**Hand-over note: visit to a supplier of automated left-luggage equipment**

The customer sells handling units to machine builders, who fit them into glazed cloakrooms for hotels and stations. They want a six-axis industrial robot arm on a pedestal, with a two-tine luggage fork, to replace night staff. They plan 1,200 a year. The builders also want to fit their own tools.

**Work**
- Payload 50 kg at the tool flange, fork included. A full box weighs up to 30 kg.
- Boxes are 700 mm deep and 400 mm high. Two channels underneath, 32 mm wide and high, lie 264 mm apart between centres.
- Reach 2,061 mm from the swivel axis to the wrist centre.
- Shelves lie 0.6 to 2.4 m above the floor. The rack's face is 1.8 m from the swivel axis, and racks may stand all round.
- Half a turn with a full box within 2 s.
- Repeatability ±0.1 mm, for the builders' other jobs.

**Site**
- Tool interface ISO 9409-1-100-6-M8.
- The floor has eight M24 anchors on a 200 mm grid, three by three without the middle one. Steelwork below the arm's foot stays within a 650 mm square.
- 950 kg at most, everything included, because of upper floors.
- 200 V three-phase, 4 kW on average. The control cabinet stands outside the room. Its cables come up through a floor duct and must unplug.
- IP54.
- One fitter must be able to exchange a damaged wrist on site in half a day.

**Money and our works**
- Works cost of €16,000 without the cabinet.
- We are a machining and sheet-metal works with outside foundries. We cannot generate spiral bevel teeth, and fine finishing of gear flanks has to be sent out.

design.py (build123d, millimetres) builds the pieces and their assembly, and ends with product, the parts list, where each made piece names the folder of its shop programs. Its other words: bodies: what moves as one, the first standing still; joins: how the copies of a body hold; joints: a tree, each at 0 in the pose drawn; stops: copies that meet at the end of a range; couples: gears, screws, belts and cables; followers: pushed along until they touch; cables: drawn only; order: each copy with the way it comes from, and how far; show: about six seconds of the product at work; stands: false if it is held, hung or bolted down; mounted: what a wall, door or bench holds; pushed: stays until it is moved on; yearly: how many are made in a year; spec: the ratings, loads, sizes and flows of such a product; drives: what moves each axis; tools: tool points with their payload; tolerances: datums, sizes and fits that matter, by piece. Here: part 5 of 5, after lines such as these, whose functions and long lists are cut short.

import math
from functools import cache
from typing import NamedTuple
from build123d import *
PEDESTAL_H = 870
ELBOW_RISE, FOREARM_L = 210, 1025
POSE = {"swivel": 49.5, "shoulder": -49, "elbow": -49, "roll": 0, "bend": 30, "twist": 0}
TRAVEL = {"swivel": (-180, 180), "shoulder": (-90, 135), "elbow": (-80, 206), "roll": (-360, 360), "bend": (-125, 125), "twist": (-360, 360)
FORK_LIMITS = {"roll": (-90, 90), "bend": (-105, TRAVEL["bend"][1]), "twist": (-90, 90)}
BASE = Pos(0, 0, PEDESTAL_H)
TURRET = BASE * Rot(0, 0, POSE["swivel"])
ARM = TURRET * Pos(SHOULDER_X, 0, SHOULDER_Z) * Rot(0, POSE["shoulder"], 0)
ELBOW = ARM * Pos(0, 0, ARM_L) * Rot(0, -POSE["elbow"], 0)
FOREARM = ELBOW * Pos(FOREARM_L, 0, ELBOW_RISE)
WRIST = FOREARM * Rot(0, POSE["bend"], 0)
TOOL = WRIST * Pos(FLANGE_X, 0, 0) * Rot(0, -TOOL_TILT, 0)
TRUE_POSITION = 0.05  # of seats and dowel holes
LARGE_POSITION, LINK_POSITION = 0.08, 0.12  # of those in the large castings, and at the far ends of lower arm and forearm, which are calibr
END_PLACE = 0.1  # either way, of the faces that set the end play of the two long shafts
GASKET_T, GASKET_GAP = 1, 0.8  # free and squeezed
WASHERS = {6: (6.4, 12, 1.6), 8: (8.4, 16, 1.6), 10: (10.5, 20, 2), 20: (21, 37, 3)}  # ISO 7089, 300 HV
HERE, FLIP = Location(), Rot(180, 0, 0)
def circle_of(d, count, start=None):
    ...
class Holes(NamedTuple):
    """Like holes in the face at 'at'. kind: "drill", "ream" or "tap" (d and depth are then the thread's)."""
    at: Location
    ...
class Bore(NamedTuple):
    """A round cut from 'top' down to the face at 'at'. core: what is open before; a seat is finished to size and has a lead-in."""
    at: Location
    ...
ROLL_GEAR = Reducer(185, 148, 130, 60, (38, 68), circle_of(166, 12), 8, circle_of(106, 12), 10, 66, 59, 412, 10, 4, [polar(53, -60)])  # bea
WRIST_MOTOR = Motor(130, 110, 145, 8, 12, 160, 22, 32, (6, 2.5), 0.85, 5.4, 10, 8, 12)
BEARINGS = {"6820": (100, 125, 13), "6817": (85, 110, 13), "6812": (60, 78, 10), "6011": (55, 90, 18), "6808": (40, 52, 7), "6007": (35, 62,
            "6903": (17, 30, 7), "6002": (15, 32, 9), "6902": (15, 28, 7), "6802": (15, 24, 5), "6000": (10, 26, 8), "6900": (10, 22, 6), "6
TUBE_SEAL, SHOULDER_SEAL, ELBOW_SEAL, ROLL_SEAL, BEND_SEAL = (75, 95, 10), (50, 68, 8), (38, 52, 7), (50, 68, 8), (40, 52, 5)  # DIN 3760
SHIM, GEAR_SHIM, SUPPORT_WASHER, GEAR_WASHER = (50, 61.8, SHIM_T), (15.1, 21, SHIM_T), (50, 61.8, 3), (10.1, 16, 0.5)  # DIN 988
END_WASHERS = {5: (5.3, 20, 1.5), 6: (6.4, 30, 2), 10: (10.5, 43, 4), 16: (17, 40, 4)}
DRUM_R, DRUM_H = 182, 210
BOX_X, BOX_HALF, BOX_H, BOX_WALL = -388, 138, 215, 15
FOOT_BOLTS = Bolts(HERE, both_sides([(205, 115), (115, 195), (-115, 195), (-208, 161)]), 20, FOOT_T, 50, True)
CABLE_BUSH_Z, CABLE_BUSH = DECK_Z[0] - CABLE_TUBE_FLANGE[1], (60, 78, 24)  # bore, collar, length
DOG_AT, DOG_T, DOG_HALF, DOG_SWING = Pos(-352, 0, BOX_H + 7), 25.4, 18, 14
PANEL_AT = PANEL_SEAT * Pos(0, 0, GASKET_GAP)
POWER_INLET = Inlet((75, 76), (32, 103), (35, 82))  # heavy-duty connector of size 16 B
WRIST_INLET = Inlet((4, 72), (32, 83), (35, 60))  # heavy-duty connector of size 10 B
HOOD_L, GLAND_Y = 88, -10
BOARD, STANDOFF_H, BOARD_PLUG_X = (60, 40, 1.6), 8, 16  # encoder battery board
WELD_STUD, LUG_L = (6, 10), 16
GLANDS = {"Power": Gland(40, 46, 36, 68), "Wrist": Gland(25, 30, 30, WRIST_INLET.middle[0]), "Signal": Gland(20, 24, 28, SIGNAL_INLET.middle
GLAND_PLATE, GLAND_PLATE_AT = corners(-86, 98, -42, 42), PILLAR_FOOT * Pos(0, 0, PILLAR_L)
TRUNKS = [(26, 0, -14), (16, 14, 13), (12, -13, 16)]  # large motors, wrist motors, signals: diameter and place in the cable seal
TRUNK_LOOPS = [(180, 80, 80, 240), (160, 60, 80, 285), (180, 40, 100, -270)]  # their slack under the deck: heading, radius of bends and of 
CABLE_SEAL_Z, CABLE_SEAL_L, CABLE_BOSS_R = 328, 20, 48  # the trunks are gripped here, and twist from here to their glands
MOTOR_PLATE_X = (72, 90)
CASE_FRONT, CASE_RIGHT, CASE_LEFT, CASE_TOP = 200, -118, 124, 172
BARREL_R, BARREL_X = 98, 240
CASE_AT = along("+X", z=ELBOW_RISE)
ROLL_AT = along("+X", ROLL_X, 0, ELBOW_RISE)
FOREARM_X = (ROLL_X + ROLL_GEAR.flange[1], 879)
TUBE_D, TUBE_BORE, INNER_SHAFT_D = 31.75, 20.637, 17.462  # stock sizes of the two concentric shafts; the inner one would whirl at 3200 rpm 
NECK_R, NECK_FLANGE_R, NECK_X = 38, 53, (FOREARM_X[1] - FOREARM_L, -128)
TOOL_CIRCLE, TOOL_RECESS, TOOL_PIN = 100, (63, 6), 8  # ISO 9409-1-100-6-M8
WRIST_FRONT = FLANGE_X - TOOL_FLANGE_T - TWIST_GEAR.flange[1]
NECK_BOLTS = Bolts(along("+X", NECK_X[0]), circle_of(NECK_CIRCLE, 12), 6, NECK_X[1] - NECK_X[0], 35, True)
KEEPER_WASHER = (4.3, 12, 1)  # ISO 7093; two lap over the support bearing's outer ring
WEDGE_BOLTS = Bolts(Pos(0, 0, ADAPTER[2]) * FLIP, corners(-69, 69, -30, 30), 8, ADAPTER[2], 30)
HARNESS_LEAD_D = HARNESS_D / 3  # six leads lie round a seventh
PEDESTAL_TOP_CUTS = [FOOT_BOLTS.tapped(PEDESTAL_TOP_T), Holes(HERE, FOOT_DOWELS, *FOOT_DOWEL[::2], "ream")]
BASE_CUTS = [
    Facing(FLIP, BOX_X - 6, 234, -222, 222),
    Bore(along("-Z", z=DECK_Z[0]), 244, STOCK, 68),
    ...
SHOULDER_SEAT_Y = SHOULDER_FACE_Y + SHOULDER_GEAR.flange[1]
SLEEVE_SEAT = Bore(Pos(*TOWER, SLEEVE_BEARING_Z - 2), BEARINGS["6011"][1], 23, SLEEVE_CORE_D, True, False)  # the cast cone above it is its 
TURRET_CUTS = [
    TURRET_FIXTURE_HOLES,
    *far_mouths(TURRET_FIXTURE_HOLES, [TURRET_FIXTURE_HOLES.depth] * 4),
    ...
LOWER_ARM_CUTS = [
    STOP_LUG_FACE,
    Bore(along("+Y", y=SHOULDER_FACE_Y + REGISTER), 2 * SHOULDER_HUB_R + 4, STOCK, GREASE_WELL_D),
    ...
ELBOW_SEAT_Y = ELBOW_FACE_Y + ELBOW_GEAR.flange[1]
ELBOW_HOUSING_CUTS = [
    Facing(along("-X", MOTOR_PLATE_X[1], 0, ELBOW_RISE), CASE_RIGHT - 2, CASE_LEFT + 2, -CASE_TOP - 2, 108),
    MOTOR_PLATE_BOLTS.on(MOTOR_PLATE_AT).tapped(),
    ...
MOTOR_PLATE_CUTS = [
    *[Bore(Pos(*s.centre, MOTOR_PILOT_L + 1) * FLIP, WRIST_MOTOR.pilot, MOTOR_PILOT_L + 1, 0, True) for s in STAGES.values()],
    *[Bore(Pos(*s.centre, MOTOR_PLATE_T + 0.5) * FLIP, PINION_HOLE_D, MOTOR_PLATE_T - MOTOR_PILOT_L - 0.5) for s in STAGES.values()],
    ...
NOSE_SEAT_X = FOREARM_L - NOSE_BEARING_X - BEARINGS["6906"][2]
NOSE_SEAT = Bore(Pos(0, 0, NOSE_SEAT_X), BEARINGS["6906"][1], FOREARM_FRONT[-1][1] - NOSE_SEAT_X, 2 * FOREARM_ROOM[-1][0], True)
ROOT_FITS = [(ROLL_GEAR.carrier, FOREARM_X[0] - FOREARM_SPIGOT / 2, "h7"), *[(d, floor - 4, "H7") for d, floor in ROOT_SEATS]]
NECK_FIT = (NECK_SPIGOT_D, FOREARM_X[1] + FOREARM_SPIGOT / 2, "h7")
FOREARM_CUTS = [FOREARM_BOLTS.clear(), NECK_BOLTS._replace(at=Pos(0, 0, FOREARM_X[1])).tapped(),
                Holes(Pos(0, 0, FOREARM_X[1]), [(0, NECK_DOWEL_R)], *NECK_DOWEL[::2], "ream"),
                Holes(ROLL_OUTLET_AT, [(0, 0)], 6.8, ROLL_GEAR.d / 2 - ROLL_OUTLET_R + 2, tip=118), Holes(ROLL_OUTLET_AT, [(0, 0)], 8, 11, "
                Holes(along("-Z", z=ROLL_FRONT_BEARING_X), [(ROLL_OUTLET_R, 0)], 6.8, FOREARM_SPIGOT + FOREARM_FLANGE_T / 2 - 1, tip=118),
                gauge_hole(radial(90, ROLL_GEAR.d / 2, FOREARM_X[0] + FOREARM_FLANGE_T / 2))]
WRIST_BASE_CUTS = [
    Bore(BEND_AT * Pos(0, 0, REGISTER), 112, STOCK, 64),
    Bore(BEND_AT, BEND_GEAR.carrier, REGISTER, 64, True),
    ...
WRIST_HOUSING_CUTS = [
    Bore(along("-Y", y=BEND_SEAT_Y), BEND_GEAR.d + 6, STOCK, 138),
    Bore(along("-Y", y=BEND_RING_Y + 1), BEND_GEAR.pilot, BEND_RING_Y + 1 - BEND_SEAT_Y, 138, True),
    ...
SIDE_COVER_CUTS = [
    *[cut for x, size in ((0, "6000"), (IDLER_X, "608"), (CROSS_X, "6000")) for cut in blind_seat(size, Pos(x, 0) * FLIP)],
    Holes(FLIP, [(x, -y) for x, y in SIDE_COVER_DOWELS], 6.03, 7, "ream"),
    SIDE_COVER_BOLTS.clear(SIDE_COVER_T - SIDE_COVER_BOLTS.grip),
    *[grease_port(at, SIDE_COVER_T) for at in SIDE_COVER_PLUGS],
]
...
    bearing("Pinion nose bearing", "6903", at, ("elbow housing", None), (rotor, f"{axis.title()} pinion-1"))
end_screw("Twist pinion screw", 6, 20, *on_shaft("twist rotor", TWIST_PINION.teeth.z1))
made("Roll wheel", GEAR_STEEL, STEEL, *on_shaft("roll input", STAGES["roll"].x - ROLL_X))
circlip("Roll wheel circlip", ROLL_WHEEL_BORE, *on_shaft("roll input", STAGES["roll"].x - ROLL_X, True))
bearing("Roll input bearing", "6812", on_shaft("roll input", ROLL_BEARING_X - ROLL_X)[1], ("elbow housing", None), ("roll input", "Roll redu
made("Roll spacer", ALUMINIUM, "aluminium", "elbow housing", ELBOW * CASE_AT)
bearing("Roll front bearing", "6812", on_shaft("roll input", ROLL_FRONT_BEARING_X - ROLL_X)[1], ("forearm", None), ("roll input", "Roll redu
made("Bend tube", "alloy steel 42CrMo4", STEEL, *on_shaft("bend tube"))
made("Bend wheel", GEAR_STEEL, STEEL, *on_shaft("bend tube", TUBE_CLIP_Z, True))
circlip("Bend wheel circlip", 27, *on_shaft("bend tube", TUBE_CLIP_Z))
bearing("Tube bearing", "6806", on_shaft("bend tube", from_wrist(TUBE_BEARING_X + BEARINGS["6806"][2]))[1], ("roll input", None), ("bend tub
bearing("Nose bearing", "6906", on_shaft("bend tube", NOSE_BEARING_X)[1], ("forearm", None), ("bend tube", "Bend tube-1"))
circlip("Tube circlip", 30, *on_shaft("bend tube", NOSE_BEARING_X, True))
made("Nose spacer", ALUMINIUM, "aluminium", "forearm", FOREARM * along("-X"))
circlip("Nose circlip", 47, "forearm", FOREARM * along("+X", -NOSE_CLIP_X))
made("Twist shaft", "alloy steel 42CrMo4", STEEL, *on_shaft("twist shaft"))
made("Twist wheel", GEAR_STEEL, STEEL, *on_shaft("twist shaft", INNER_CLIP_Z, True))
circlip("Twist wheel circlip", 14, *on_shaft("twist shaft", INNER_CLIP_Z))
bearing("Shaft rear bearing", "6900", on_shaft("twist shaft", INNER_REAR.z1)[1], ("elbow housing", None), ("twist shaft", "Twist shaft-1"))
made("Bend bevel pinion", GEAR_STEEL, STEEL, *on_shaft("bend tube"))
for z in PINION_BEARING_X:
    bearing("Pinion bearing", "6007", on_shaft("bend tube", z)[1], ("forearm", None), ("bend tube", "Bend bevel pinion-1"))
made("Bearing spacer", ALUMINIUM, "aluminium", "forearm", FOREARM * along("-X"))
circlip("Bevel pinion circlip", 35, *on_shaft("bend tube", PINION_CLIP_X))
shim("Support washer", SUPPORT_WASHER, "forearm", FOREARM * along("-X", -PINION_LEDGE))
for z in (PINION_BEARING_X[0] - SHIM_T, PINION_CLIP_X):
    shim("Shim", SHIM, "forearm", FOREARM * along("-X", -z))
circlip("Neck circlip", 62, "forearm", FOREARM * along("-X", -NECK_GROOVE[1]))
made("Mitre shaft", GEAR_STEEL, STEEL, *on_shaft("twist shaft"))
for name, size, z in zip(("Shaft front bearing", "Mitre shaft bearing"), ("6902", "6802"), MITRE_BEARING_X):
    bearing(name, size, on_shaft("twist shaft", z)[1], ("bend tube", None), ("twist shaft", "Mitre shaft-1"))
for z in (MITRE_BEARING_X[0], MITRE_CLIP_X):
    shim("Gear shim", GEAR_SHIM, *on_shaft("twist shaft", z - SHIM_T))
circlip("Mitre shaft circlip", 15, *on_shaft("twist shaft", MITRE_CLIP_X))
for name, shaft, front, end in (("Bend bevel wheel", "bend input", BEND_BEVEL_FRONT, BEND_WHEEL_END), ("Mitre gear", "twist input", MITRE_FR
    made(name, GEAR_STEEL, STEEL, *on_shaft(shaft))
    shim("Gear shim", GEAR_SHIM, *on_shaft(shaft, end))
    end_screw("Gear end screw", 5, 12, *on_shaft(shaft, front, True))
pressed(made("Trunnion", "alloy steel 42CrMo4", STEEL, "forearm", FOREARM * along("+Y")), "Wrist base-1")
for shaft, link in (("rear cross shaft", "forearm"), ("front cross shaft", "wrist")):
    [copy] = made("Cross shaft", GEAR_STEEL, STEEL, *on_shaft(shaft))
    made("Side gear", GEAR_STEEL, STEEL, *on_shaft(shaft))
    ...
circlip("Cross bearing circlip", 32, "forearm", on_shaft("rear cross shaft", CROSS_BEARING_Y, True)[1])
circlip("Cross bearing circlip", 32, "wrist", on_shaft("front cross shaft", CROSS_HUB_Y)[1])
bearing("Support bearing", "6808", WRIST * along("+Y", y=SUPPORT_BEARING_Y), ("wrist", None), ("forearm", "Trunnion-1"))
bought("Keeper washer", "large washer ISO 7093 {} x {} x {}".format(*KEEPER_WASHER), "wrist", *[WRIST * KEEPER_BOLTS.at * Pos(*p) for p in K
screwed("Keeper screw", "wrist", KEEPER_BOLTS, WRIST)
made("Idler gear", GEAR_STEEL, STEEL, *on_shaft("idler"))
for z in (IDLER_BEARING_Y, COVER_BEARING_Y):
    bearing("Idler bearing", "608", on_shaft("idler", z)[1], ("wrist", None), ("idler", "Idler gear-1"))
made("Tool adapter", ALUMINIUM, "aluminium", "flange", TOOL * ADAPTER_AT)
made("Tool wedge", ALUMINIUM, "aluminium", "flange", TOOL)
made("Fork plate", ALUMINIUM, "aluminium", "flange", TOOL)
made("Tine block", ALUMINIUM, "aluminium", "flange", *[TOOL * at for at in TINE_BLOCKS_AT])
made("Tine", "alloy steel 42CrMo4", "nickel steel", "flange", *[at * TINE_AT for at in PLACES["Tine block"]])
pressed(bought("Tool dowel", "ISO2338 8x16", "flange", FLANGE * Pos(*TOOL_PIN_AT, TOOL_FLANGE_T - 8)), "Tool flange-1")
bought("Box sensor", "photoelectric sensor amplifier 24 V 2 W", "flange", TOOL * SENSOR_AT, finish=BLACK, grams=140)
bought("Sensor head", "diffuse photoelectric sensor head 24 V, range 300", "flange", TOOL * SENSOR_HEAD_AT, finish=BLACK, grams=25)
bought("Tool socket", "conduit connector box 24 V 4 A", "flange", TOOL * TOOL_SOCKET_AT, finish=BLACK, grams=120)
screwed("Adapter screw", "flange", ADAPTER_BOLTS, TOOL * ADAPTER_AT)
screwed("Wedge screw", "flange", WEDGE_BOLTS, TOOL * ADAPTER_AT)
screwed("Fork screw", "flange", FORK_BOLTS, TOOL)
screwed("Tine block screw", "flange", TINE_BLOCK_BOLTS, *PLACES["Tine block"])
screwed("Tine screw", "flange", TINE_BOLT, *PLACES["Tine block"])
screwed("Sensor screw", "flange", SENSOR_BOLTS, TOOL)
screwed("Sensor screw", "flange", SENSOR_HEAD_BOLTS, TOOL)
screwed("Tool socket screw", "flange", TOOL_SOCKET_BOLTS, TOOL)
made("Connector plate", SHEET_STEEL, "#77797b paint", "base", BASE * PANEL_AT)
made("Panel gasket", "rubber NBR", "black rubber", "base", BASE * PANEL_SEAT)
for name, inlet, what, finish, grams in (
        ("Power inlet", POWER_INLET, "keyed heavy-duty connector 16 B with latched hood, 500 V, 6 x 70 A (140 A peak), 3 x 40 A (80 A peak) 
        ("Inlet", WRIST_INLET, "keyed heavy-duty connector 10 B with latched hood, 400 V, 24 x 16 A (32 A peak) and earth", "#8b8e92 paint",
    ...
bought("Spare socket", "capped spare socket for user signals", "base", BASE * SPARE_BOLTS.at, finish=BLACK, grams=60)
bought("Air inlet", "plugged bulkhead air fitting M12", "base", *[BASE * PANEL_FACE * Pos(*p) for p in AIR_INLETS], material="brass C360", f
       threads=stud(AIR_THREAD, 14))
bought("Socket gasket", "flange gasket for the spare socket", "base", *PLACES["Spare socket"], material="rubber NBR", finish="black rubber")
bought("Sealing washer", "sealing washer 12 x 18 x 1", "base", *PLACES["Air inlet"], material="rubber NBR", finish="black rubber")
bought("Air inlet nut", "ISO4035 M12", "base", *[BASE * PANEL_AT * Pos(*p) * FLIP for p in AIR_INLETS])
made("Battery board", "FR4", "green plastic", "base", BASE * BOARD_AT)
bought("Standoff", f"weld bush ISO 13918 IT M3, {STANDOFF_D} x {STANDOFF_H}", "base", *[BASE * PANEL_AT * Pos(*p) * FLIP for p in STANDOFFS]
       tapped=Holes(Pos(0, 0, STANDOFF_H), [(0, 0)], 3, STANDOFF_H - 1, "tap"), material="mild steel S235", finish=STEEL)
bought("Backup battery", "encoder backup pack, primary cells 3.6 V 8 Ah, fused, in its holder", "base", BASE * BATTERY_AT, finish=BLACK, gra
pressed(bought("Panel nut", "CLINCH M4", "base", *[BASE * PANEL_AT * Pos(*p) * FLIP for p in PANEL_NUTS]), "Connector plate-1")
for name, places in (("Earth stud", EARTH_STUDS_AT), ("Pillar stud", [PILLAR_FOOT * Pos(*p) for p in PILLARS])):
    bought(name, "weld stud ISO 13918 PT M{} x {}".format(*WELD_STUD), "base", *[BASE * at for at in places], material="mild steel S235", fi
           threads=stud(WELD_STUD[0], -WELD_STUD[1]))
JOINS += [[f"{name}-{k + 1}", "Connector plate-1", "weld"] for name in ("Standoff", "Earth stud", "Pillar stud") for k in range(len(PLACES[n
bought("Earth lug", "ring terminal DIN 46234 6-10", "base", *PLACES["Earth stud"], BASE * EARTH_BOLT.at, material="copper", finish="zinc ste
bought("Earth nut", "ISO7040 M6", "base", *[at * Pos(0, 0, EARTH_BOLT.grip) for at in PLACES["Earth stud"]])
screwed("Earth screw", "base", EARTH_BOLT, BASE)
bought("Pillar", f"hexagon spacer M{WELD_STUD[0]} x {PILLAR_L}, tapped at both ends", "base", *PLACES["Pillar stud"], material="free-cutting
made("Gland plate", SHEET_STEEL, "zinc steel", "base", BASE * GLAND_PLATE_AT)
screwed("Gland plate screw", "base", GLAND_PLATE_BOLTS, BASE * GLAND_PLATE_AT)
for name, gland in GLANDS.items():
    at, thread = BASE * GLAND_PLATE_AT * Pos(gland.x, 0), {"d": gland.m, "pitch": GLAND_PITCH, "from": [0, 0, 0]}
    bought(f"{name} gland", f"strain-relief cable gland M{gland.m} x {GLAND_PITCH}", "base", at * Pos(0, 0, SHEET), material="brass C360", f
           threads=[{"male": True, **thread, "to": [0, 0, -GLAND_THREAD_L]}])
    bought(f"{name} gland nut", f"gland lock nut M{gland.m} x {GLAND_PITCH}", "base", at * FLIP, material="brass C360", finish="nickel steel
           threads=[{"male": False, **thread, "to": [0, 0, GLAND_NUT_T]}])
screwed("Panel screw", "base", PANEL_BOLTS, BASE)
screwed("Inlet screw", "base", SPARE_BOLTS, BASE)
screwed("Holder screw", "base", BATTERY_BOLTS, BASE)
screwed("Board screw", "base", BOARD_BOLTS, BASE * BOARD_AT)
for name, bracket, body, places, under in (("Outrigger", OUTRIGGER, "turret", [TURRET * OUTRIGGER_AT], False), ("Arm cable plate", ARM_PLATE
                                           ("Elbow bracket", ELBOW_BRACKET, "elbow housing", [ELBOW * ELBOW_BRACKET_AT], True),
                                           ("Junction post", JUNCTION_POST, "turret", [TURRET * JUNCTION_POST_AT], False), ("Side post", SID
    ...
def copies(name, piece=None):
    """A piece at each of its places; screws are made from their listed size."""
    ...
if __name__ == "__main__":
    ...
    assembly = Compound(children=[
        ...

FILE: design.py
        *copies("Twist rotor", make_rotor(WRIST_MOTOR)),  # Twist rotor
        *copies("Twist brake", make_brake(WRIST_MOTOR)),  # Twist brake
        *copies("Twist encoder", make_encoder(WRIST_MOTOR)),  # Twist encoder
        *copies("Twist power plug", make_power_plug(WRIST_MOTOR)),  # Twist power plug
        *copies("Twist encoder plug", make_encoder_plug(WRIST_MOTOR)),  # Twist encoder plug
        *copies("Swivel case screw"),  # Swivel case screw
        *copies("Swivel carrier screw"),  # Swivel carrier screw
        *copies("Shoulder case screw"),  # Shoulder case screw
        *copies("Shoulder carrier screw"),  # Shoulder carrier screw
        *copies("Elbow case screw"),  # Elbow case screw
        *copies("Elbow carrier screw"),  # Elbow carrier screw
        *copies("Roll carrier washer", make_ring(*WASHERS[10])),  # Roll carrier washer
        *copies("Roll carrier screw"),  # Roll carrier screw
        *copies("Forearm washer", make_ring(*WASHERS[8])),  # Forearm washer
        *copies("Forearm screw"),  # Forearm screw
        *copies("Bend carrier screw"),  # Bend carrier screw
        *copies("Bend case screw"),  # Bend case screw
        *copies("Twist case screw"),  # Twist case screw
        *copies("Flange screw"),  # Flange screw
        *copies("Swivel motor screw"),  # Swivel motor screw
        *copies("Shoulder motor screw"),  # Shoulder motor screw
        *copies("Elbow motor screw"),  # Elbow motor screw
        *copies("Wrist motor screw"),  # Wrist motor screw
        *copies("Tube lip seal", make_ring(*TUBE_SEAL)),  # Tube lip seal
        *copies("Shoulder lip seal", make_ring(*SHOULDER_SEAL)),  # Shoulder lip seal
        *copies("Elbow lip seal", make_ring(*ELBOW_SEAL)),  # Elbow lip seal
        *copies("Roll lip seal", make_ring(*ROLL_SEAL)),  # Roll lip seal
        *copies("Bend lip seal", make_ring(*BEND_SEAL)),  # Bend lip seal
        *copies("Swivel wheel", make_swivel_wheel()),  # Swivel wheel
        *copies("Centre gear bearing outer ring", make_outer_ring("6820")),  # Centre gear bearing outer ring
        *copies("Centre gear bearing inner ring", make_inner_ring("6820")),  # Centre gear bearing inner ring
        *copies("Deck bearing outer ring", make_outer_ring("6817")),  # Deck bearing outer ring
        *copies("Deck bearing inner ring", make_inner_ring("6817")),  # Deck bearing inner ring
        *copies("Swivel pinion", make_swivel_pinion()),  # Swivel pinion
        *copies("Roll pinion", make_roll_pinion()),  # Roll pinion
        *copies("Bend pinion", make_bend_pinion()),  # Bend pinion
        *copies("Twist pinion", make_twist_pinion()),  # Twist pinion
        *copies("End washer M10", make_ring(*END_WASHERS[10])),  # End washer M10
        *copies("Swivel pinion screw"),  # Swivel pinion screw
        *copies("Sleeve bearing outer ring", make_outer_ring("6011")),  # Sleeve bearing outer ring
        *copies("Sleeve bearing inner ring", make_inner_ring("6011")),  # Sleeve bearing inner ring
        *copies("Sleeve circlip", make_circlip(55)),  # Sleeve circlip
        *copies("Shoulder input screw"),  # Shoulder input screw
        *copies("Elbow input screw"),  # Elbow input screw
        *copies("End washer M6", make_ring(*END_WASHERS[6])),  # End washer M6
        *copies("Roll pinion screw"),  # Roll pinion screw
        *copies("Bend pinion screw"),  # Bend pinion screw
        *copies("Twist pinion screw"),  # Twist pinion screw
        *copies("Pinion nose bearing outer ring", make_outer_ring("6903")),  # Pinion nose bearing outer ring
        *copies("Pinion nose bearing inner ring", make_inner_ring("6903")),  # Pinion nose bearing inner ring
        *copies("Roll wheel", make_roll_wheel()),  # Roll wheel
        *copies("Roll wheel circlip", make_circlip(55)),  # Roll wheel circlip
        *copies("Roll input bearing outer ring", make_outer_ring("6812")),  # Roll input bearing outer ring
        *copies("Roll input bearing inner ring", make_inner_ring("6812")),  # Roll input bearing inner ring
        *copies("Roll spacer", make_roll_spacer()),  # Roll spacer
        *copies("Roll front bearing outer ring", make_outer_ring("6812")),  # Roll front bearing outer ring
        *copies("Roll front bearing inner ring", make_inner_ring("6812")),  # Roll front bearing inner ring
        *copies("Bend tube", make_bend_tube()),  # Bend tube
        *copies("Bend wheel", make_bend_wheel()),  # Bend wheel
        *copies("Bend wheel circlip", make_circlip(27)),  # Bend wheel circlip
        *copies("Tube bearing outer ring", make_outer_ring("6806")),  # Tube bearing outer ring
        *copies("Tube bearing inner ring", make_inner_ring("6806")),  # Tube bearing inner ring
        *copies("Nose bearing outer ring", make_outer_ring("6906")),  # Nose bearing outer ring
        *copies("Nose bearing inner ring", make_inner_ring("6906")),  # Nose bearing inner ring
        *copies("Tube circlip", make_circlip(30)),  # Tube circlip
        *copies("Nose spacer", make_nose_spacer()),  # Nose spacer
        *copies("Nose circlip", make_circlip(47)),  # Nose circlip
        *copies("Twist shaft", make_twist_shaft()),  # Twist shaft
        *copies("Twist wheel", make_twist_wheel()),  # Twist wheel
        *copies("Twist wheel circlip", make_circlip(14)),  # Twist wheel circlip
        *copies("Shaft rear bearing outer ring", make_outer_ring("6900")),  # Shaft rear bearing outer ring
        *copies("Shaft rear bearing inner ring", make_inner_ring("6900")),  # Shaft rear bearing inner ring
        *copies("Bend bevel pinion", make_bend_bevel_pinion()),  # Bend bevel pinion
        *copies("Pinion bearing outer ring", make_outer_ring("6007")),  # Pinion bearing outer ring
        *copies("Pinion bearing inner ring", make_inner_ring("6007")),  # Pinion bearing inner ring
        *copies("Bearing spacer", make_bearing_spacer()),  # Bearing spacer
        *copies("Bevel pinion circlip", make_circlip(35)),  # Bevel pinion circlip
        *copies("Support washer", make_ring(*SUPPORT_WASHER)),  # Support washer
        *copies("Shim", make_ring(*SHIM)),  # Shim
        *copies("Neck circlip", make_circlip(62)),  # Neck circlip
        *copies("Mitre shaft", make_mitre_shaft()),  # Mitre shaft
        *copies("Shaft front bearing outer ring", make_outer_ring("6902")),  # Shaft front bearing outer ring
        *copies("Shaft front bearing inner ring", make_inner_ring("6902")),  # Shaft front bearing inner ring
        *copies("Mitre shaft bearing outer ring", make_outer_ring("6802")),  # Mitre shaft bearing outer ring
        *copies("Mitre shaft bearing inner ring", make_inner_ring("6802")),  # Mitre shaft bearing inner ring
        *copies("Gear shim", make_ring(*GEAR_SHIM)),  # Gear shim
        *copies("Mitre shaft circlip", make_circlip(15)),  # Mitre shaft circlip
        *copies("Bend bevel wheel", make_bend_bevel_wheel()),  # Bend bevel wheel
        *copies("End washer M5", make_ring(*END_WASHERS[5])),  # End washer M5
        *copies("Gear end screw"),  # Gear end screw
        *copies("Mitre gear", make_mitre_gear()),  # Mitre gear
        *copies("Trunnion", make_trunnion()),  # Trunnion
        *copies("Cross shaft", make_cross_shaft()),  # Cross shaft
        *copies("Side gear", make_side_gear()),  # Side gear
        *copies("Gear washer", make_ring(*GEAR_WASHER)),  # Gear washer
        *copies("Cross bearing outer ring", make_outer_ring("6002")),  # Cross bearing outer ring
        *copies("Cross bearing inner ring", make_inner_ring("6002")),  # Cross bearing inner ring
        *copies("Cover bearing outer ring", make_outer_ring("6000")),  # Cover bearing outer ring
        *copies("Cover bearing inner ring", make_inner_ring("6000")),  # Cover bearing inner ring
        *copies("Cross bearing circlip", make_circlip(32)),  # Cross bearing circlip
        *copies("Support bearing outer ring", make_outer_ring("6808")),  # Support bearing outer ring
        *copies("Support bearing inner ring", make_inner_ring("6808")),  # Support bearing inner ring
        *copies("Keeper washer", make_ring(*KEEPER_WASHER)),  # Keeper washer
        *copies("Keeper screw"),  # Keeper screw
        *copies("Idler gear", make_idler_gear()),  # Idler gear
        *copies("Idler bearing outer ring", make_outer_ring("608")),  # Idler bearing outer ring
        *copies("Idler bearing inner ring", make_inner_ring("608")),  # Idler bearing inner ring
        *copies("Tool adapter", make_tool_adapter()),  # Tool adapter
        *copies("Tool wedge", make_tool_wedge()),  # Tool wedge
        *copies("Fork plate", make_fork_plate()),  # Fork plate
        *copies("Tine block", make_tine_block()),  # Tine block
        *copies("Tine", make_tine()),  # Tine
        *copies("Tool dowel", make_dowel(TOOL_PIN, 16)),  # Tool dowel
        *copies("Box sensor", make_box_sensor()),  # Box sensor
        *copies("Sensor head", make_sensor_head()),  # Sensor head
        *copies("Tool socket", make_tool_socket()),  # Tool socket
        *copies("Adapter screw"),  # Adapter screw
        *copies("Wedge screw"),  # Wedge screw
        *copies("Fork screw"),  # Fork screw
        *copies("Tine block screw"),  # Tine block screw
        *copies("Tine screw"),  # Tine screw
        *copies("Sensor screw"),  # Sensor screw
        *copies("Tool socket screw"),  # Tool socket screw
        *copies("Connector plate", make_connector_plate()),  # Connector plate
        *copies("Panel gasket", make_panel_gasket()),  # Panel gasket
        *copies("Power inlet", make_inlet(POWER_INLET)),  # Power inlet
        *copies("Power inlet gasket", make_inlet_gasket(POWER_INLET)),  # Power inlet gasket
        *copies("Power inlet hood", make_hood(POWER_INLET, 40)),  # Power inlet hood
        *copies("Inlet screw"),  # Inlet screw
        *copies("Inlet", make_inlet(WRIST_INLET)),  # Inlet
        *copies("Inlet gasket", make_inlet_gasket(WRIST_INLET)),  # Inlet gasket
        *copies("Inlet hood", make_hood(WRIST_INLET, 30)),  # Inlet hood
        *copies("Signal inlet", make_signal_inlet()),  # Signal inlet
        *copies("Signal inlet gasket", make_signal_gasket()),  # Signal inlet gasket
        *copies("Signal inlet hood", make_signal_plug()),  # Signal inlet hood
        *copies("Spare socket", make_spare_socket()),  # Spare socket
        *copies("Air inlet", make_air_inlet()),  # Air inlet
        *copies("Socket gasket", make_socket_gasket()),  # Socket gasket
        *copies("Sealing washer", make_ring(AIR_THREAD, 18, GASKET_T)),  # Sealing washer
        *copies("Air inlet nut", make_air_inlet_nut()),  # Air inlet nut
        *copies("Battery board", make_battery_board()),  # Battery board
        *copies("Standoff", make_ring(3, STANDOFF_D, STANDOFF_H)),  # Standoff
        *copies("Backup battery", make_battery()),  # Backup battery
        *copies("Panel nut", make_clinch_nut(4)),  # Panel nut
        *copies("Earth stud", make_weld_stud()),  # Earth stud
        *copies("Pillar stud", make_weld_stud()),  # Pillar stud
        *copies("Earth lug", make_earth_lug()),  # Earth lug
        *copies("Earth nut", make_earth_nut()),  # Earth nut
        *copies("Earth screw"),  # Earth screw
        *copies("Pillar", make_pillar()),  # Pillar
        *copies("Gland plate", make_gland_plate()),  # Gland plate
        *copies("Gland plate screw"),  # Gland plate screw
        *copies("Power gland", make_gland("Power")),  # Power gland
        *copies("Power gland nut", make_gland_nut("Power")),  # Power gland nut
        *copies("Wrist gland", make_gland("Wrist")),  # Wrist gland
        *copies("Wrist gland nut", make_gland_nut("Wrist")),  # Wrist gland nut
        *copies("Signal gland", make_gland("Signal")),  # Signal gland
        *copies("Signal gland nut", make_gland_nut("Signal")),  # Signal gland nut
        *copies("Panel screw"),  # Panel screw
        *copies("Holder screw"),  # Holder screw
        *copies("Board screw"),  # Board screw
        *copies("Outrigger", make_outrigger()),  # Outrigger
        *copies("Bracket screw"),  # Bracket screw
        *copies("Bracket nut", make_clinch_nut(6)),  # Bracket nut
        *copies("Saddle", make_saddle()),  # Saddle
        *copies("Saddle screw"),  # Saddle screw
        *copies("Arm cable plate", make_arm_cable_plate()),  # Arm cable plate
        *copies("Elbow bracket", make_elbow_bracket()),  # Elbow bracket
        *copies("Guide saddle", make_guide_saddle()),  # Guide saddle
        *copies("Top guide", make_top_guide()),  # Top guide
        *copies("Top guide washer", make_ring(*WASHERS[8])),  # Top guide washer
        *copies("Top guide screw"),  # Top guide screw
        *copies("Junction post", make_junction_post()),  # Junction post
        *copies("Junction block", make_junction_block()),  # Junction block
        *copies("Junction screw"),  # Junction screw
        *copies("Side post", make_side_post()),  # Side post
    ])


# ================================================================ order of assembly
def named(*names):
    """Copies by name: a piece's name stands for all its copies."""
    return [copy for name in names for copy in ([f"{name}-{k + 1}" for k in range(len(PLACES[name]))] if name in PLACES else [name])]


def put(*names, come=None, travel=60):
    """A step: from the way given, or else down the first copy's own z."""
    return {"put": named(*names), "from": come or way(place_of(named(*names)[0])), "travel": travel}


def drive_in(*names):
    return put(*names, travel=SCREWS[named(*names)[0].rpartition("-")[0]][1] + 3)


def round_in(names, *moves):
    """A step with several straight moves, each (way, length), from its place outward."""
    return {"put": named(*names), "path": [[round(length * v, 3) for v in heading] for heading, length in moves]}


def aside(name, come, travel, *group_steps):
    """A group that is built on the bench, and then put on."""
    return [{"group": name, "steps": list(group_steps)}, {"put": ["@" + name], "from": come, "travel": travel}]


def first(*names):
    return {"put": named(*names)}


def rings(name, number=1):
    return f"{name} outer ring-{number}", f"{name} inner ring-{number}"


def reducer_parts(axis):
    return [f"{axis} {part}" for part in ("reducer case", "reducer carrier", "main bearing", "input bearing", "reducer input") if f"{axis} {part}" in PLACES]


def sealed_reducer(axis):
    return [first(*reducer_parts(axis)), put(f"{axis} O-ring", come=way(REDUCERS[axis][1], z=-1 if axis == "Bend" else 1))]


def motor_in(axis, travel, *group_steps):
    parts = [f"{axis} {part}" for part in ("stator", "rotor", "brake", "encoder", "power plug", "encoder plug")]
    come = way(MOTORS[axis][2], z=-1)
    return aside(f"{axis.lower()} motor", come, travel, first(*parts), *group_steps) if group_steps else [put(*parts, come=come, travel=travel)]


def bevel_on(name, number):
    come = way(place_of(f"{name}-1"), z=-1)
    return [put(f"Gear shim-{number + 2}", come=come), put(name, come=come), put(f"End washer M5-{number}"), drive_in(f"Gear end screw-{number}")]


def side_gear_on(number):
    return [put(f"Side gear-{number}"), put(f"Gear washer-{number}"), put(*rings("Cover bearing", number))]


def pins(*names):
    return put(*names, travel=15)


def two(name, number):
    return f"{name}-{2 * number - 1}", f"{name}-{2 * number}"


HOLDERS = ["Saddle-1", "Saddle-2", "Saddle-3", "Guide saddle-1", "Saddle-4"]


def saddle_on(number):
    return [put(HOLDERS[number - 1]), drive_in(*two("Saddle screw", number))]


def bracket_on(copy, number, *fitted_first, travel=120):
    placing = aside(copy.lower(), way(place_of(copy)), 120, first(copy), put(*two("Bracket nut", number), travel=10), *fitted_first)
    return [*placing, put(*two("Bracket screw", number), travel=travel)]


UP, DOWN, LEFT, RIGHT = [0, 0, 1], [0, 0, -1], way(TURRET, 0, 1, 0), way(TURRET, 0, -1, 0)
AHEAD, BEHIND, OUTWARD = way(FOREARM, 1, 0, 0), way(FOREARM, -1, 0, 0), way(WRIST, 1, 0, 0)
WRIST_STEPS = [
    first("Wrist housing"),
    {"group": "front cross shaft", "steps": [first("Cross shaft-2"), put("Gear shim-6")]}, round_in(["@front cross shaft"], (RIGHT, 51.5), (OUTWARD, 80)),
    put(*rings("Cross bearing", 2)), put("Cross bearing circlip-2"), *side_gear_on(2),
    *aside("wrist base", way(WRIST, -1, 0, 0), 200,
           first("Wrist base"), put("Wrist grease plug-1"),
           *aside("input shafts", BEHIND, 160,
                  first("Bend bevel pinion"), put("Support washer", travel=110), put("Shim-1", travel=110), put(*rings("Pinion bearing", 1), travel=110), put("Bearing spacer", travel=110),
                  put(*rings("Pinion bearing", 2)), put("Bevel pinion circlip"),
                  *aside("mitre shaft", AHEAD, 130, first("Mitre shaft"), put("Gear shim-1", travel=120), put(*rings("Shaft front bearing"), travel=120)),
                  put(*rings("Mitre shaft bearing")), put("Gear shim-2"), put("Mitre shaft circlip")),
           put("Shim-2"), put("Neck circlip")),
    *aside("bend reducer", RIGHT, 90, *sealed_reducer("Bend"), *bevel_on("Bend bevel wheel", 1)),
    drive_in("Bend carrier screw"), put("Bend cover"), drive_in("Bend case screw"), put("Grease cap"), drive_in("Grease cap screw"), put("Wrist grease plug-2"),
    *aside("trunnion", LEFT, 80, first("Trunnion"), put(*rings("Cross bearing", 1), come=RIGHT), put("Cross bearing circlip-1"),
           *aside("rear cross shaft", RIGHT, 70, first("Cross shaft-1"), put("Gear shim-5"))),
    put("Bend lip seal"), put(*rings("Support bearing")), put("Keeper washer"), put("Keeper screw"), *side_gear_on(1),
    *aside("idler", LEFT, 60, first("Idler gear"), put(*rings("Idler bearing", 1), come=RIGHT), put(*rings("Idler bearing", 2))),
    pins("Cover dowel-3", "Cover diamond pin"), put("Side cover"), drive_in("Side cover screw"), put(*two("Grease plug", 5)),
    *aside("twist reducer", OUTWARD, 60, *sealed_reducer("Twist"), *bevel_on("Mitre gear", 2)),
    drive_in("Twist case screw"), put("Tool flange"), drive_in("Flange screw"), put("Wrist grease plug-3"), put("Wrist grease plug-4"),
]
PANEL_OUT = way(BASE * PANEL_AT)
INLETS = "Power inlet", "Inlet", "Signal inlet"
# the harness is threaded before the cable seal, glands, saddles and connector plate close on it; cables have no steps here
ORDER = [
    first("Anchor plate"), put("Pedestal column"), put("Pedestal top"), pins("Foot dowel", "Foot diamond pin"), put("Hatch cover"), drive_in("Hatch screw"),
    *aside("swivel", UP, 60,
           first("Turret"), put("Tube lip seal", travel=80),
           *aside("swivel reducer", DOWN, 80, *sealed_reducer("Swivel"), put("Swivel wheel"), put(*rings("Centre gear bearing")), put(*rings("Deck bearing"), come=DOWN)),
           drive_in("Swivel case screw"), put("Base", come=DOWN, travel=100), drive_in("Swivel carrier screw"),
           put("Cable tube", come=DOWN, travel=340), drive_in("Cable tube screw"), put("Cable bush", come=DOWN), put("Drain plug"),
           round_in(["Cable seal"], (UP, CABLE_SEAL_L + 5), (BEHIND, 20), (RIGHT, 260))),
    *aside("stop dog", way(BASE, -1, 0, 0), 200, first("Stop dog"), *[step for k in (1, 2) for step in (put(f"Dog pad-{k}"), put(*two("Stop screw", k)))]),
    put("Dog bush"), put("End washer M16"), drive_in("Dog screw"),
    *[round_in([f"{name}-{k + 1}"], (UP, FOOT_BOLTS.length + 3), (way(BASE, *p, 0), 250)) for name in ("Foot washer", "Foot screw") for k, p in enumerate(FOOT_BOLTS.points)],
    *bracket_on("Junction post-1", 5, travel=260), put("Junction block-1", come=UP, travel=200),
    round_in(two("Junction screw", 1), (AHEAD, 50), (RIGHT, 260)),
    *bracket_on("Outrigger-1", 1, *saddle_on(1)),
    *motor_in("Swivel", 230, *aside("swivel pinion", DOWN, 60, first("Swivel pinion"), put(*rings("Sleeve bearing"), travel=170), put("Sleeve circlip", travel=150)),
              put("End washer M10", travel=160), put("Swivel pinion screw", travel=180)), drive_in("Swivel motor screw"),
    put(*two("Grease plug", 1), travel=15), put(*two("Grease plug", 2), travel=15), put("Shoulder lip seal"),
    *aside("shoulder reducer", RIGHT, 140, *sealed_reducer("Shoulder")), drive_in("Shoulder case screw"),
    *motor_in("Shoulder", 90), drive_in("Shoulder motor screw"), put("Shoulder input screw", travel=100),
    *aside("lower arm", RIGHT, 60, first("Lower arm"), put(*two("Grease plug", 6)),
           *[step for k in (1, 2) for step in (put(f"Stop buffer-{k}"), put(f"Elbow pad-{k}"), put(*two("Stop screw", k + 2)))]), drive_in("Shoulder carrier screw"),

    *aside("elbow", LEFT, 60,
           first("Elbow housing"), put("Elbow lip seal"), put(*two("Grease plug", 3), "Grease plug-7"), put("Grease plug-8"), put("Roll inlet plug", travel=20),
           *aside("elbow reducer", RIGHT, 130, *sealed_reducer("Elbow")), drive_in("Elbow case screw"),
           *motor_in("Elbow", 70), drive_in("Elbow motor screw"), put("Elbow input screw", travel=110),
           *aside("roll reducer", AHEAD, 120, first(*reducer_parts("Roll")), put("Roll spacer", come=BEHIND, travel=80), put(*rings("Roll input bearing"), come=BEHIND),
                  put(*rings("Roll front bearing"))),
           put("Roll carrier washer"), drive_in("Roll carrier screw"), put("Roll wheel", come=BEHIND, travel=90), put("Roll wheel circlip")),
    drive_in("Elbow carrier screw"),
    *aside("forearm", AHEAD, 60, first("Forearm"), put("Roll lip seal"), put("Roll outlet plug")), put("Forearm washer"), drive_in("Forearm screw"), pins("Neck dowel"),
    *aside("bend tube", AHEAD, 820, first("Bend tube"), put(*rings("Nose bearing"), come=AHEAD), put("Tube circlip")), put("Nose spacer", come=AHEAD), put("Nose circlip"),
    put(*rings("Tube bearing"), travel=70), put("Bend wheel", come=BEHIND), put("Bend wheel circlip"),
    *aside("twist shaft", BEHIND, 860, first("Twist shaft"), put("Twist wheel", come=BEHIND), put("Twist wheel circlip"), put(*rings("Shaft rear bearing"))),
    pins(*two("Cover dowel", 1)), round_in(["Motor plate"], (BEHIND, 8), (UP, 320)), drive_in("Motor plate screw"),
    *[step for k, axis in enumerate(("Roll", "Bend"), 1) for step in motor_in(axis, 130, put(f"{axis} pinion"), put(f"{axis} pinion screw", travel=100), put(*rings("Pinion nose bearing", k)))],
    *motor_in("Twist", 110, put("Twist pinion"), put("End washer M6"), drive_in("Twist pinion screw")),
    drive_in("Wrist motor screw"),
    *aside("wrist", AHEAD, 60, *WRIST_STEPS),
    *[round_in([f"{name}-{k + 1}"], (AHEAD, NECK_BOLTS.length + 1), (way(FOREARM * NECK_BOLTS.at, 0, p[1], 0), 200)) for name in ("Neck washer", "Neck screw") for k, p in enumerate(NECK_BOLTS.points)],
    *bracket_on("Arm cable plate-1", 2), *saddle_on(2), *bracket_on("Arm cable plate-2", 3), *saddle_on(3),
    *bracket_on("Elbow bracket-1", 4, *saddle_on(4)), *aside("top guide", RIGHT, 120, first("Top guide"), *saddle_on(5)), put("Top guide washer"), drive_in("Top guide screw"),
    *bracket_on("Side post-1", 6), put("Junction block-2"), drive_in(*two("Junction screw", 2)),
    put("Earth lug-3", travel=140), put("Earth screw", travel=150), put("Panel gasket"),
    *aside("connector plate", PANEL_OUT, 130,
           first("Connector plate"), put("Standoff", "Earth stud", "Pillar stud"), put("Panel nut"), put(*two("Earth lug", 1)), put("Earth nut"),
           put("Power inlet gasket", "Inlet gasket", "Signal inlet gasket", "Socket gasket", "Sealing washer"),
           *[put(name, f"{name} hood") for name in INLETS], put("Spare socket"), drive_in("Inlet screw"), put("Air inlet"), put("Air inlet nut"),
           put("Battery board"), drive_in("Board screw"), put("Backup battery"), drive_in("Holder screw"), put("Pillar"),
           *aside("gland plate", way(BASE * GLAND_PLATE_AT), 60, first("Gland plate"), *[put(f"{name} {part}") for name in GLANDS for part in ("gland", "gland nut")]),
           drive_in("Gland plate screw")),
    drive_in("Panel screw"),
    put("Tool dowel"), put("Tool adapter"), drive_in("Adapter screw"), put("Tool wedge", come=OUTWARD),
    *[round_in([f"Wedge screw-{k + 1}"], (OUTWARD, -31), (LEFT, 3 * x)) for k, (x, _) in enumerate(WEDGE_BOLTS.points)],
    *aside("fork", DOWN, 60, first("Fork plate"), put("Tine block"), drive_in("Tine block screw"), put("Tine", travel=80), put("Tine screw", travel=120), put("Box sensor"), drive_in(*two("Sensor screw", 1))),
    drive_in("Fork screw"), put("Tool socket"), drive_in("Tool socket screw"), put("Sensor head"), drive_in(*two("Sensor screw", 2)),
]

# ================================================================ cables
FRAMES = {"base": BASE, "turret": TURRET, "lower arm": ARM, "elbow housing": ELBOW, "forearm": FOREARM, "wrist": WRIST, "flange": TOOL}


def via(body, *points):
    """Points of a cable's way, in a link's own coordinates; three more numbers give its heading there."""
    return [[body, point(FRAMES[body], *p[:3]), way(FRAMES[body], *p[3:]) if p[3:] else None] for p in points]


def at_copy(copy, where, heading):
    """A point of a cable's way on a plug, saddle or block."""
    body = next(body for body, members in BODIES.items() if copy in members)
    return [[body, point(place_of(copy), *where), way(place_of(copy), *heading)]]


def cable(d, *runs, finish="black rubber"):
    through = [list(p) for run in runs for p in run]
    for before, here, after in zip(through, through[1:], through[2:]):
        legs = [(Vector(b[1]) - Vector(a[1])).normalized() for a, b in ((before, here), (here, after))]
        here[2] = here[2] or [round(v, 4) for v in (legs[0] + legs[1]).normalized()]
    return {"d": d, "finish": finish, "through": through}


def bunch(*runs):
    """The harness's seven leads along one way. The saddles hold them together, and between these each bends by itself."""
    middle = cable(HARNESS_LEAD_D, *runs, finish=SLEEVE)
    section, sections = Plane((0, 0, 0), z_dir=middle["through"][0][2]), []
    for body, at, heading in middle["through"]:
        between = (section.z_dir + Vector(heading)).normalized()
        section = Plane(at, section.x_dir - 2 * section.x_dir.dot(between) * between, heading)
        sections.append((body, section.location, heading))
    return [middle, *[cable(HARNESS_LEAD_D, [(body, point(at, *p), heading) for body, at, heading in sections], finish=SLEEVE) for p in circle_of(2 * HARNESS_LEAD_D, 6)]]


def slack_loop(x, y, heading, bend_r, loop_r, sweep):
    """A trunk's way under the deck. From the bush it bends out toward 'heading', aside until it lies level, and round a loop; the points run the other way."""
    at, hand, step, points = Pos(x, y, CABLE_BUSH_Z) * Rot(0, 0, heading) * FLIP, math.copysign(1, sweep), 15, []
    points.append((*point(at), *way(at, z=-1)))
    for turn, r, angle in ((0, bend_r, 60), (90 * hand, bend_r, 90), (30 * hand, loop_r, abs(sweep))):
        at *= Rot(0, 0, turn)
        for _ in range(angle // step):
            at *= Pos(r, 0) * Rot(0, step, 0) * Pos(-r, 0)
            points.append((*point(at), *way(at, z=-1)))
    return via("base", *points[::-1])


def saddle(number, heading):
    return at_copy(HOLDERS[number - 1], (0, 0, GUIDE_Z if "Guide" in HOLDERS[number - 1] else SADDLE_R), (0, heading, 0))


def motor_leads(axis, power, encoder):
    motor, body, _ = MOTORS[axis]
    return [cable(d, via(body, *points), at_copy(f"{axis} {plug} plug-1", point(mouth), way(mouth)))
            for d, plug, mouth, points in zip((motor.lead, 8), ("power", "encoder"), plug_mouths(motor), (power, encoder))]


SLEEVE, EARTH_WIRE, POLES = "#6b685f plastic", "#9db52a plastic", ((0, "red plastic"), (2.5, "black plastic"))
# Supply rails, all from the controller's cabinet, which also holds the drivers, brake outputs, contactors and stop buttons:
#   200 V three-phase, a driver for each motor; at 0.7 N m/A they draw, rated and for 3 s at peak:
#     shoulder 40 and 99 A, swivel 30 and 76 A, on 10 mm2; elbow 18 and 45 A, on 4 mm2: power inlet (9 contacts), 26 mm trunk, each motor's power lead
#     roll, bend and twist 8 and 19 A each, on 1.5 mm2: inlet (9 of its 24 contacts), 16 mm trunk, each motor's power lead
#   24 V brakes, 6 outputs, 1 A each: inlet (12 more contacts), 16 mm trunk, two cores of each power lead
#   earth, 10 mm2: power inlet to the plate, plate to the base's screw, a lug for each wire's end, and a core of each power lead to its motor's frame
#   5 V encoders, 6 serial inputs, 1 A in all: signal inlet (24 of its 37 contacts), 12 mm trunk, each motor's 8 mm lead
#   3.6 V encoder backup, 0.2 mA: backup pack, battery board, signal inlet (2 contacts), 12 mm trunk
#   24 V tool, 0.1 A, 1 input: signal inlet (3 contacts), 12 mm trunk, conduit, tool socket, box sensor, sensor head
#   from the turret's junction block to the elbow's, seven 14 mm leads: four for a motor and its brake each, two for two encoders each, and one for the tool
CABLES = [
    # from the floor duct to the three plugs
    *[cable(d, at_copy(f"{name} hood-1", (0, gland, HOOD_L), (0, 0, 1)), via("base", (x, y, -24, 0, 0, -1), (-478, (y - 60) / 2, -140), (-345, end, -290), (-288, end, -490), (-305, end, -720), (-335, end, 2 - PEDESTAL_H, 0, 0, -1)))
      for name, (d, gland, x, y, end) in zip(INLETS, ((28, GLAND_Y, -566, -75, -74), (18, GLAND_Y, -548, -8, -49), (12, 0, -544, 55, -33)))],
    # sleeved trunks through their glands, round a loop and up the cable tube; 1040 or more are free to take the swivel's half turn, under the 180 degrees a metre of torsion cores
    *[cable(d, via("base", (BOX_X + 10, -GLANDS[name].x, WRIST_INLET.middle[1], 1, 0, 0)), at_copy(f"{name} gland-1", (0, 0, GLANDS[name].height), (0, 0, 1)), slack_loop(x, y, *loop),
            via("turret", (x, y, CABLE_SEAL_Z, 0, 0, 1), (x, y, CABLE_SEAL_Z + CABLE_SEAL_L, 0, 0, 1), (x + CABLE_SEAL_Z + CABLE_SEAL_L - top, y, top, -1, 0, 0), (-176, -12, top, -1, 0, 0)), finish=SLEEVE)
      for name, (d, x, y), loop, top in zip(GLANDS, TRUNKS, TRUNK_LOOPS, (428, 402, 385))],
    # earth, from the power inlet to one of the plate's studs, and from the other to the base, with a loop to lift the plate off
    cable(6, at_copy("Power inlet-1", (0, 34, -14), (0, 0, -1)), via("base", (-352, -85, 135), (-368, -104, 146)), at_copy("Earth lug-1", (LUG_L, 0, 3.2), (-1, 0, -0.4)), finish=EARTH_WIRE),
    cable(6, at_copy("Earth lug-2", (LUG_L, 0, 3.2), (1, 0, 0.6)), via("base", (-360, -109, 88), (-340, -108, 150), (-305, -75, 172), (-282, -85, 135)), at_copy("Earth lug-3", (LUG_L, 0, 3.2), (-1, 0, 0)), finish=EARTH_WIRE),
    *[cable(1.6, at_copy("Backup battery-1", (28, 0, 20 - pin), (1, 0, 0)), via("base", (-358 - pin, 24, 170)), at_copy("Battery board-1", (-BOARD_PLUG_X - pin, 0, BOARD[2]), (0, 0, -1)), finish=colour) for pin, colour in POLES],
    *[cable(1.6, at_copy("Battery board-1", (BOARD_PLUG_X + pin, 0, BOARD[2]), (0, 0, 1)), via("base", (-350, 10 - pin, 125 + pin)), at_copy("Signal inlet-1", (pin, 14, -14), (0, 0, 1)), finish=colour) for pin, colour in POLES],
    *motor_leads("Swivel", [(-200, -36, 474, 0, 0, 1), (-192, -4, 572)], [(-190, -4, 474, 0, 0, 1), (-160, 22, 612)]),
    *motor_leads("Shoulder", [(-200, 5, 385, 0, 1, 0), (-170, 165, 368), (-65, 220, 366), (30, 204, 418)], [(-200, 5, 365, 0, 1, 0), (-174, 172, 348), (-58, 232, 346), (50, 244, 440)]),
    # the harness round the shoulder, up the lower arm and over the elbow housing; it slides in the guide, with 1240 between the saddles where the stretched elbow needs 1150
    # each lead has a fabric sleeve of its own, and bends on four diameters or more at either end of the shoulder's travel; the limp wrap round them all is left out
    *bunch(via("turret", (-199, -55, 440, 0, -1, -0.2), (-205, -255, 385)), saddle(1, 1), via("lower arm", (-125, -292, -62), (-25, -280, -45)), saddle(2, 1), saddle(3, 1),
           via("elbow housing", (45, -357, -204), (31, -374, -69), (200, -296, -6)), saddle(4, -1), via("elbow housing", (382, -235, 250), (358, -112, 342)), saddle(5, -1),
           via("elbow housing", (165, -72, 405, -1, 0.9, 0.8), (150, 98, 446, 0, 1, 0), (150, 164, 378, 0, -0.1, -1))),
    *motor_leads("Elbow", [(150, 176, 345, -0.6, 1, 0.4), (20, 240, 372), (-125, 268, 322), (-195, 280, 205), (-150, 268, 75)], [(160, 176, 275, 0.1, 1, -0.8), (184, 228, 150), (140, 242, 45), (50, 256, 12), (-30, 254, 0)]),
    *motor_leads("Roll", [(118, 160, 360, -1, 0.3, 0.1), (-60, 195, 368), (-150, 130, 372)], [(118, 148, 340, -1, 0.1, 0), (-90, 170, 338), (-170, 118, 344)]),
    *motor_leads("Bend", [(118, 164, 325, -1, 0.5, 0.2), (-50, 228, 340), (-165, 232, 275), (-160, 180, 185)], [(118, 155, 300, -1, 0.2, 0), (-100, 195, 288), (-180, 160, 205)]),
    *motor_leads("Twist", [(118, 160, 280, -1, 0.2, 0), (-100, 170, 250), (-175, 60, 262), (-152, -42, 288)], [(118, 150, 262, -1, 0.1, -0.1), (-100, 155, 225), (-180, 50, 222), (-168, -45, 260)]),
    # the conduit belongs to the fork and hangs free; it is 1550 long, of which the wrist needs 1350 at most within FORK_LIMITS
    cable(20, via("elbow housing", (182, 153, 350, 1, -0.2, 0.4), (280, 115, 383), (410, 63, 362), (610, -7, 286), (780, -115, 190)), via("forearm", (-80, -225, -15), (75, -250, 85)),
          via("flange", (30, -180, 255), (58, -55, 262)), at_copy("Tool socket-1", (0, 0, TOOL_SOCKET_H), (0, 0, -1))),
    cable(4, at_copy("Tool socket-1", (0, 20, 17), (0, 1, 0)), via("flange", (58, 90, 30), (40, 92, -45), (44, 88, -66)), at_copy("Box sensor-1", (15, 80, 9), (-1, -0.3, 0))),
    cable(4, at_copy("Box sensor-1", (15, -80, 9), (1, -0.3, 0)), via("flange", (44, -88, -66), (120, -88, -60), (142, -66, -50)), at_copy("Sensor head-1", (-16, 0, 13), (1, 0, 0))),
]


# ================================================================ the product
def axis_joint(name, on, moves, at, *heading):
    return {"name": name, "type": "hinge", "on": on, "moves": moves, "at": point(at), "axis": way(at, *heading), "range": [end - POSE[name] for end in TRAVEL[name]]}


# each shaft: the link that carries it, and z of its bearing
CARRIED = {"swivel input": ("turret", 140), "swivel rotor": ("turret", 0), "shoulder rotor": ("turret", 0), "elbow rotor": ("elbow housing", 0),
           "roll input": ("elbow housing", 20), "roll rotor": ("elbow housing", 0), "bend rotor": ("elbow housing", 0), "twist rotor": ("elbow housing", 0),
           "bend input": ("forearm", 70), "bend tube": ("forearm", 50), "twist shaft": ("forearm", 30), "rear cross shaft": ("forearm", 38),
           "idler": ("wrist", 66), "front cross shaft": ("wrist", 38), "twist input": ("wrist", 50)}
# each axis: from its reducer's input back to its motor, as (shaft, its gear, the gear that this meets)
TRAINS = {
    "swivel": ["swivel input", ("swivel rotor", "Swivel pinion-1", "Swivel wheel-1")],
    "shoulder": ["shoulder rotor"],
    "elbow": ["elbow rotor"],
    "roll": ["roll input", ("roll rotor", "Roll pinion-1", "Roll wheel-1")],
    "bend": ["bend input", ("bend tube", "Bend bevel pinion-1", "Bend bevel wheel-1"), ("bend rotor", "Bend pinion-1", "Bend wheel-1")],
    "twist": ["twist input", ("front cross shaft", "Cross shaft-2", "Mitre gear-1"), ("idler", "Idler gear-1", "Side gear-2"), ("rear cross shaft", "Side gear-1", "Idler gear-1"),
              ("twist shaft", "Mitre shaft-1", "Cross shaft-1"), ("twist rotor", "Twist pinion-1", "Twist wheel-1")],
}
SPEEDS = {"swivel": 180, "shoulder": 178, "elbow": 178, "roll": 250, "bend": 250, "twist": 360}
EFFICIENCY, PEAK = 0.8, 2.5
# Through the concentric shafts the bend motor also turns with the roll, and the twist motor with roll and bend.
COUPLES, DRIVES = [], []
for axis, (shaft, *meshes) in TRAINS.items():
    title = axis.title()
    reducer, motor = REDUCERS[title][0], MOTORS[title][0]
    output = "case" if axis in ("roll", "bend") else "carrier"
    COUPLES.append({"follows": shaft, "drive": axis, "ratio": reducer.ratio, "between": [f"{title} reducer input-1", f"{title} reducer {output}-1"], "unit": True})
    ratio = reducer.ratio
    for follower, *gears in meshes:
        COUPLES.append({"follows": follower, "drive": shaft, "ratio": MESH[follower], "between": gears})
        shaft, ratio = follower, ratio * abs(MESH[follower])
    rated = round(min(reducer.rated, motor.torque * ratio * EFFICIENCY))
    DRIVES.append({"joint": axis, "by": [f"{title} stator-1", f"{title} rotor-1"], "rated": rated, "peak": PEAK * rated, "speed": SPEEDS[axis], "brake": True,
                   **{"bend": {"with": "roll"}, "twist": {"with": "bend"}}.get(axis, {})})


def fits_round_z(fits):
    return [{"at": [0, 0, z], "d": d, "size": size} for d, z, size in fits]


def seats(*cuts, zone=TRUE_POSITION, lands=(), datum=(), ends=()):
    """Pilots and bearing seats are held to H7. They and the dowel holes are held to their places, which keeps a spur pair's backlash within 0.10 to 0.22.
    lands: fits round the piece's z at its far end, as (diameter, z, class). datum: those, turned in one chucking, that the others are placed from.
    ends: a point on each face that sets the long shafts' end play."""
    bores = [{"at": point(cut.at, z=cut.top / 2), "d": cut.d, "size": "H7"} for cut in cuts if isinstance(cut, Bore) and cut.seat]
    pin_holes = [{"at": point(cut.at, *p, -cut.depth / 2), "d": cut.d} for cut in cuts if isinstance(cut, Holes) and cut.kind == "ream" for p in cut.points]
    placed = [{**feature, "position": band} for features, band in ((bores + pin_holes, zone), (fits_round_z(lands), LINK_POSITION)) for feature in features]
    return {"general": "ISO 2768-mK", "features": placed + fits_round_z(datum) + [{"at": list(at), "place": END_PLACE} for at in ends]}


CASE_ENDS = [point(CASE_AT, CASE_LEFT - 2, 0, MOTOR_PLATE_X[1]), point(ROLL_AT, ROLL_GEAR.carrier / 2 - 2)]
FOREARM_ENDS = [(NECK_FLANGE_R - 2, 0, FOREARM_X[1]), (NOSE_SEAT.d / 2 - 2, 0, NOSE_SEAT_X)]

SHAFT_ENDS = {"Twist shaft": [(INNER_SHAFT_D / 2 - 1, 0, INNER_FRONT.z0), (BEARINGS["6900"][0] / 2 + 0.5, 0, INNER_REAR.z1)],
              "Bend tube": [(TUBE_BORE / 2 + 1, 0, TUBE_REAR.z1)], "Mitre shaft": [(BEARINGS["6802"][0] / 2 - 1, 0, MITRE_NECK_X)]}

product = {
    "name": "Six-axis industrial robot arm with luggage fork, on a pedestal",
    "yearly": 1200,
    "pieces": PIECES,
    "bodies": BODIES,
    "joins": JOINS,
    "joints": [
        axis_joint("swivel", "base", "turret", TURRET * Pos(0, 0, DRUM_H), 0, 0, 1),
        axis_joint("shoulder", "turret", "lower arm", ARM * Pos(0, SHOULDER_SEAT_Y), 0, 1, 0),
        axis_joint("elbow", "lower arm", "elbow housing", ELBOW * Pos(0, ELBOW_SEAT_Y), 0, -1, 0),
        axis_joint("roll", "elbow housing", "forearm", ELBOW * Pos(BARREL_X, 0, ELBOW_RISE), 1, 0, 0),
        axis_joint("bend", "forearm", "wrist", WRIST, 0, 1, 0),
        axis_joint("twist", "wrist", "flange", WRIST * Pos(WRIST_FRONT, 0), 1, 0, 0),
        *[{"name": shaft, "type": "hinge", "on": link, "moves": shaft, "at": point(SHAFTS[shaft], z=z), "axis": way(SHAFTS[shaft])} for shaft, (link, z) in CARRIED.items()],
        {"name": "stop dog", "type": "hinge", "on": "base", "moves": "stop dog", "at": point(BASE * DOG_AT, z=DOG_T / 2), "axis": UP, "range": [-DOG_SWING, DOG_SWING]},
    ],
    "followers": [{"joint": "stop dog", "between": ["Stop dog-1", "Turret-1"], "pushed": True}],
    "stops": [{"joint": "stop dog", "at": side * DOG_SWING, "between": [f"Dog pad-{k}", "Base-1"]} for k, side in ((1, -1), (2, 1))],
    "couples": COUPLES,
    "drives": DRIVES,
    "tools": [{"on": "Tool flange-1", "at": point(TOOL), "payload_kg": 50}],
    "tolerances": {"Pedestal top": seats(*PEDESTAL_TOP_CUTS), "Base": seats(*BASE_CUTS, zone=LARGE_POSITION), "Turret": seats(*TURRET_CUTS, SLEEVE_SEAT, zone=LARGE_POSITION),
                   "Lower arm": seats(*LOWER_ARM_CUTS, zone=LINK_POSITION), "Elbow housing": seats(*ELBOW_HOUSING_CUTS, zone=LARGE_POSITION, ends=CASE_ENDS),
                   "Forearm": seats(*FOREARM_CUTS, NOSE_SEAT, zone=LARGE_POSITION, lands=[NECK_FIT], datum=ROOT_FITS, ends=FOREARM_ENDS), "Motor plate": seats(*MOTOR_PLATE_CUTS),
                   "Wrist base": seats(*WRIST_BASE_CUTS), "Wrist housing": seats(*WRIST_HOUSING_CUTS), "Side cover": seats(*SIDE_COVER_CUTS),
                   **{name: seats(ends=ends) for name, ends in SHAFT_ENDS.items()}},
    "cables": CABLES,
    "order": ORDER,
    "show": [
        {"move": {"swivel": -49.5, "shoulder": 9, "elbow": 24, "bend": 15}, "seconds": 1.2},
        {"move": {"shoulder": 42, "elbow": 45.5, "bend": 3.5}, "seconds": 1.2},
        {"move": {"shoulder": 9, "elbow": 26, "bend": 17}, "seconds": 1.2},
        {"move": {"swivel": -185, "shoulder": 65, "elbow": 15, "bend": -50}, "seconds": 2},
        {"move": {"shoulder": 20, "elbow": 35, "bend": -85, "roll": 45, "twist": max(FORK_LIMITS["twist"])}, "seconds": 1.2},
        {"move": {"roll": -45, "twist": min(FORK_LIMITS["twist"])}, "seconds": 1.4},
        {"move": {"swivel": 0, "shoulder": 0, "elbow": 0, "roll": 0, "bend": 0, "twist": 0}, "seconds": 2.2},
    ],
    "stands": False,
    "mounted": ["Anchor plate-1"],  # by eight M24 anchors that belong to the floor
    # the arm's 550 kg, with 265 kg of pedestal and 17 kg of fork, both estimated
    "spec": {"grams": 832000, "volts": 200, "watts": 4000, "ip": 54, "mates": [["Tool flange-1", "PCD 100"]]},
}
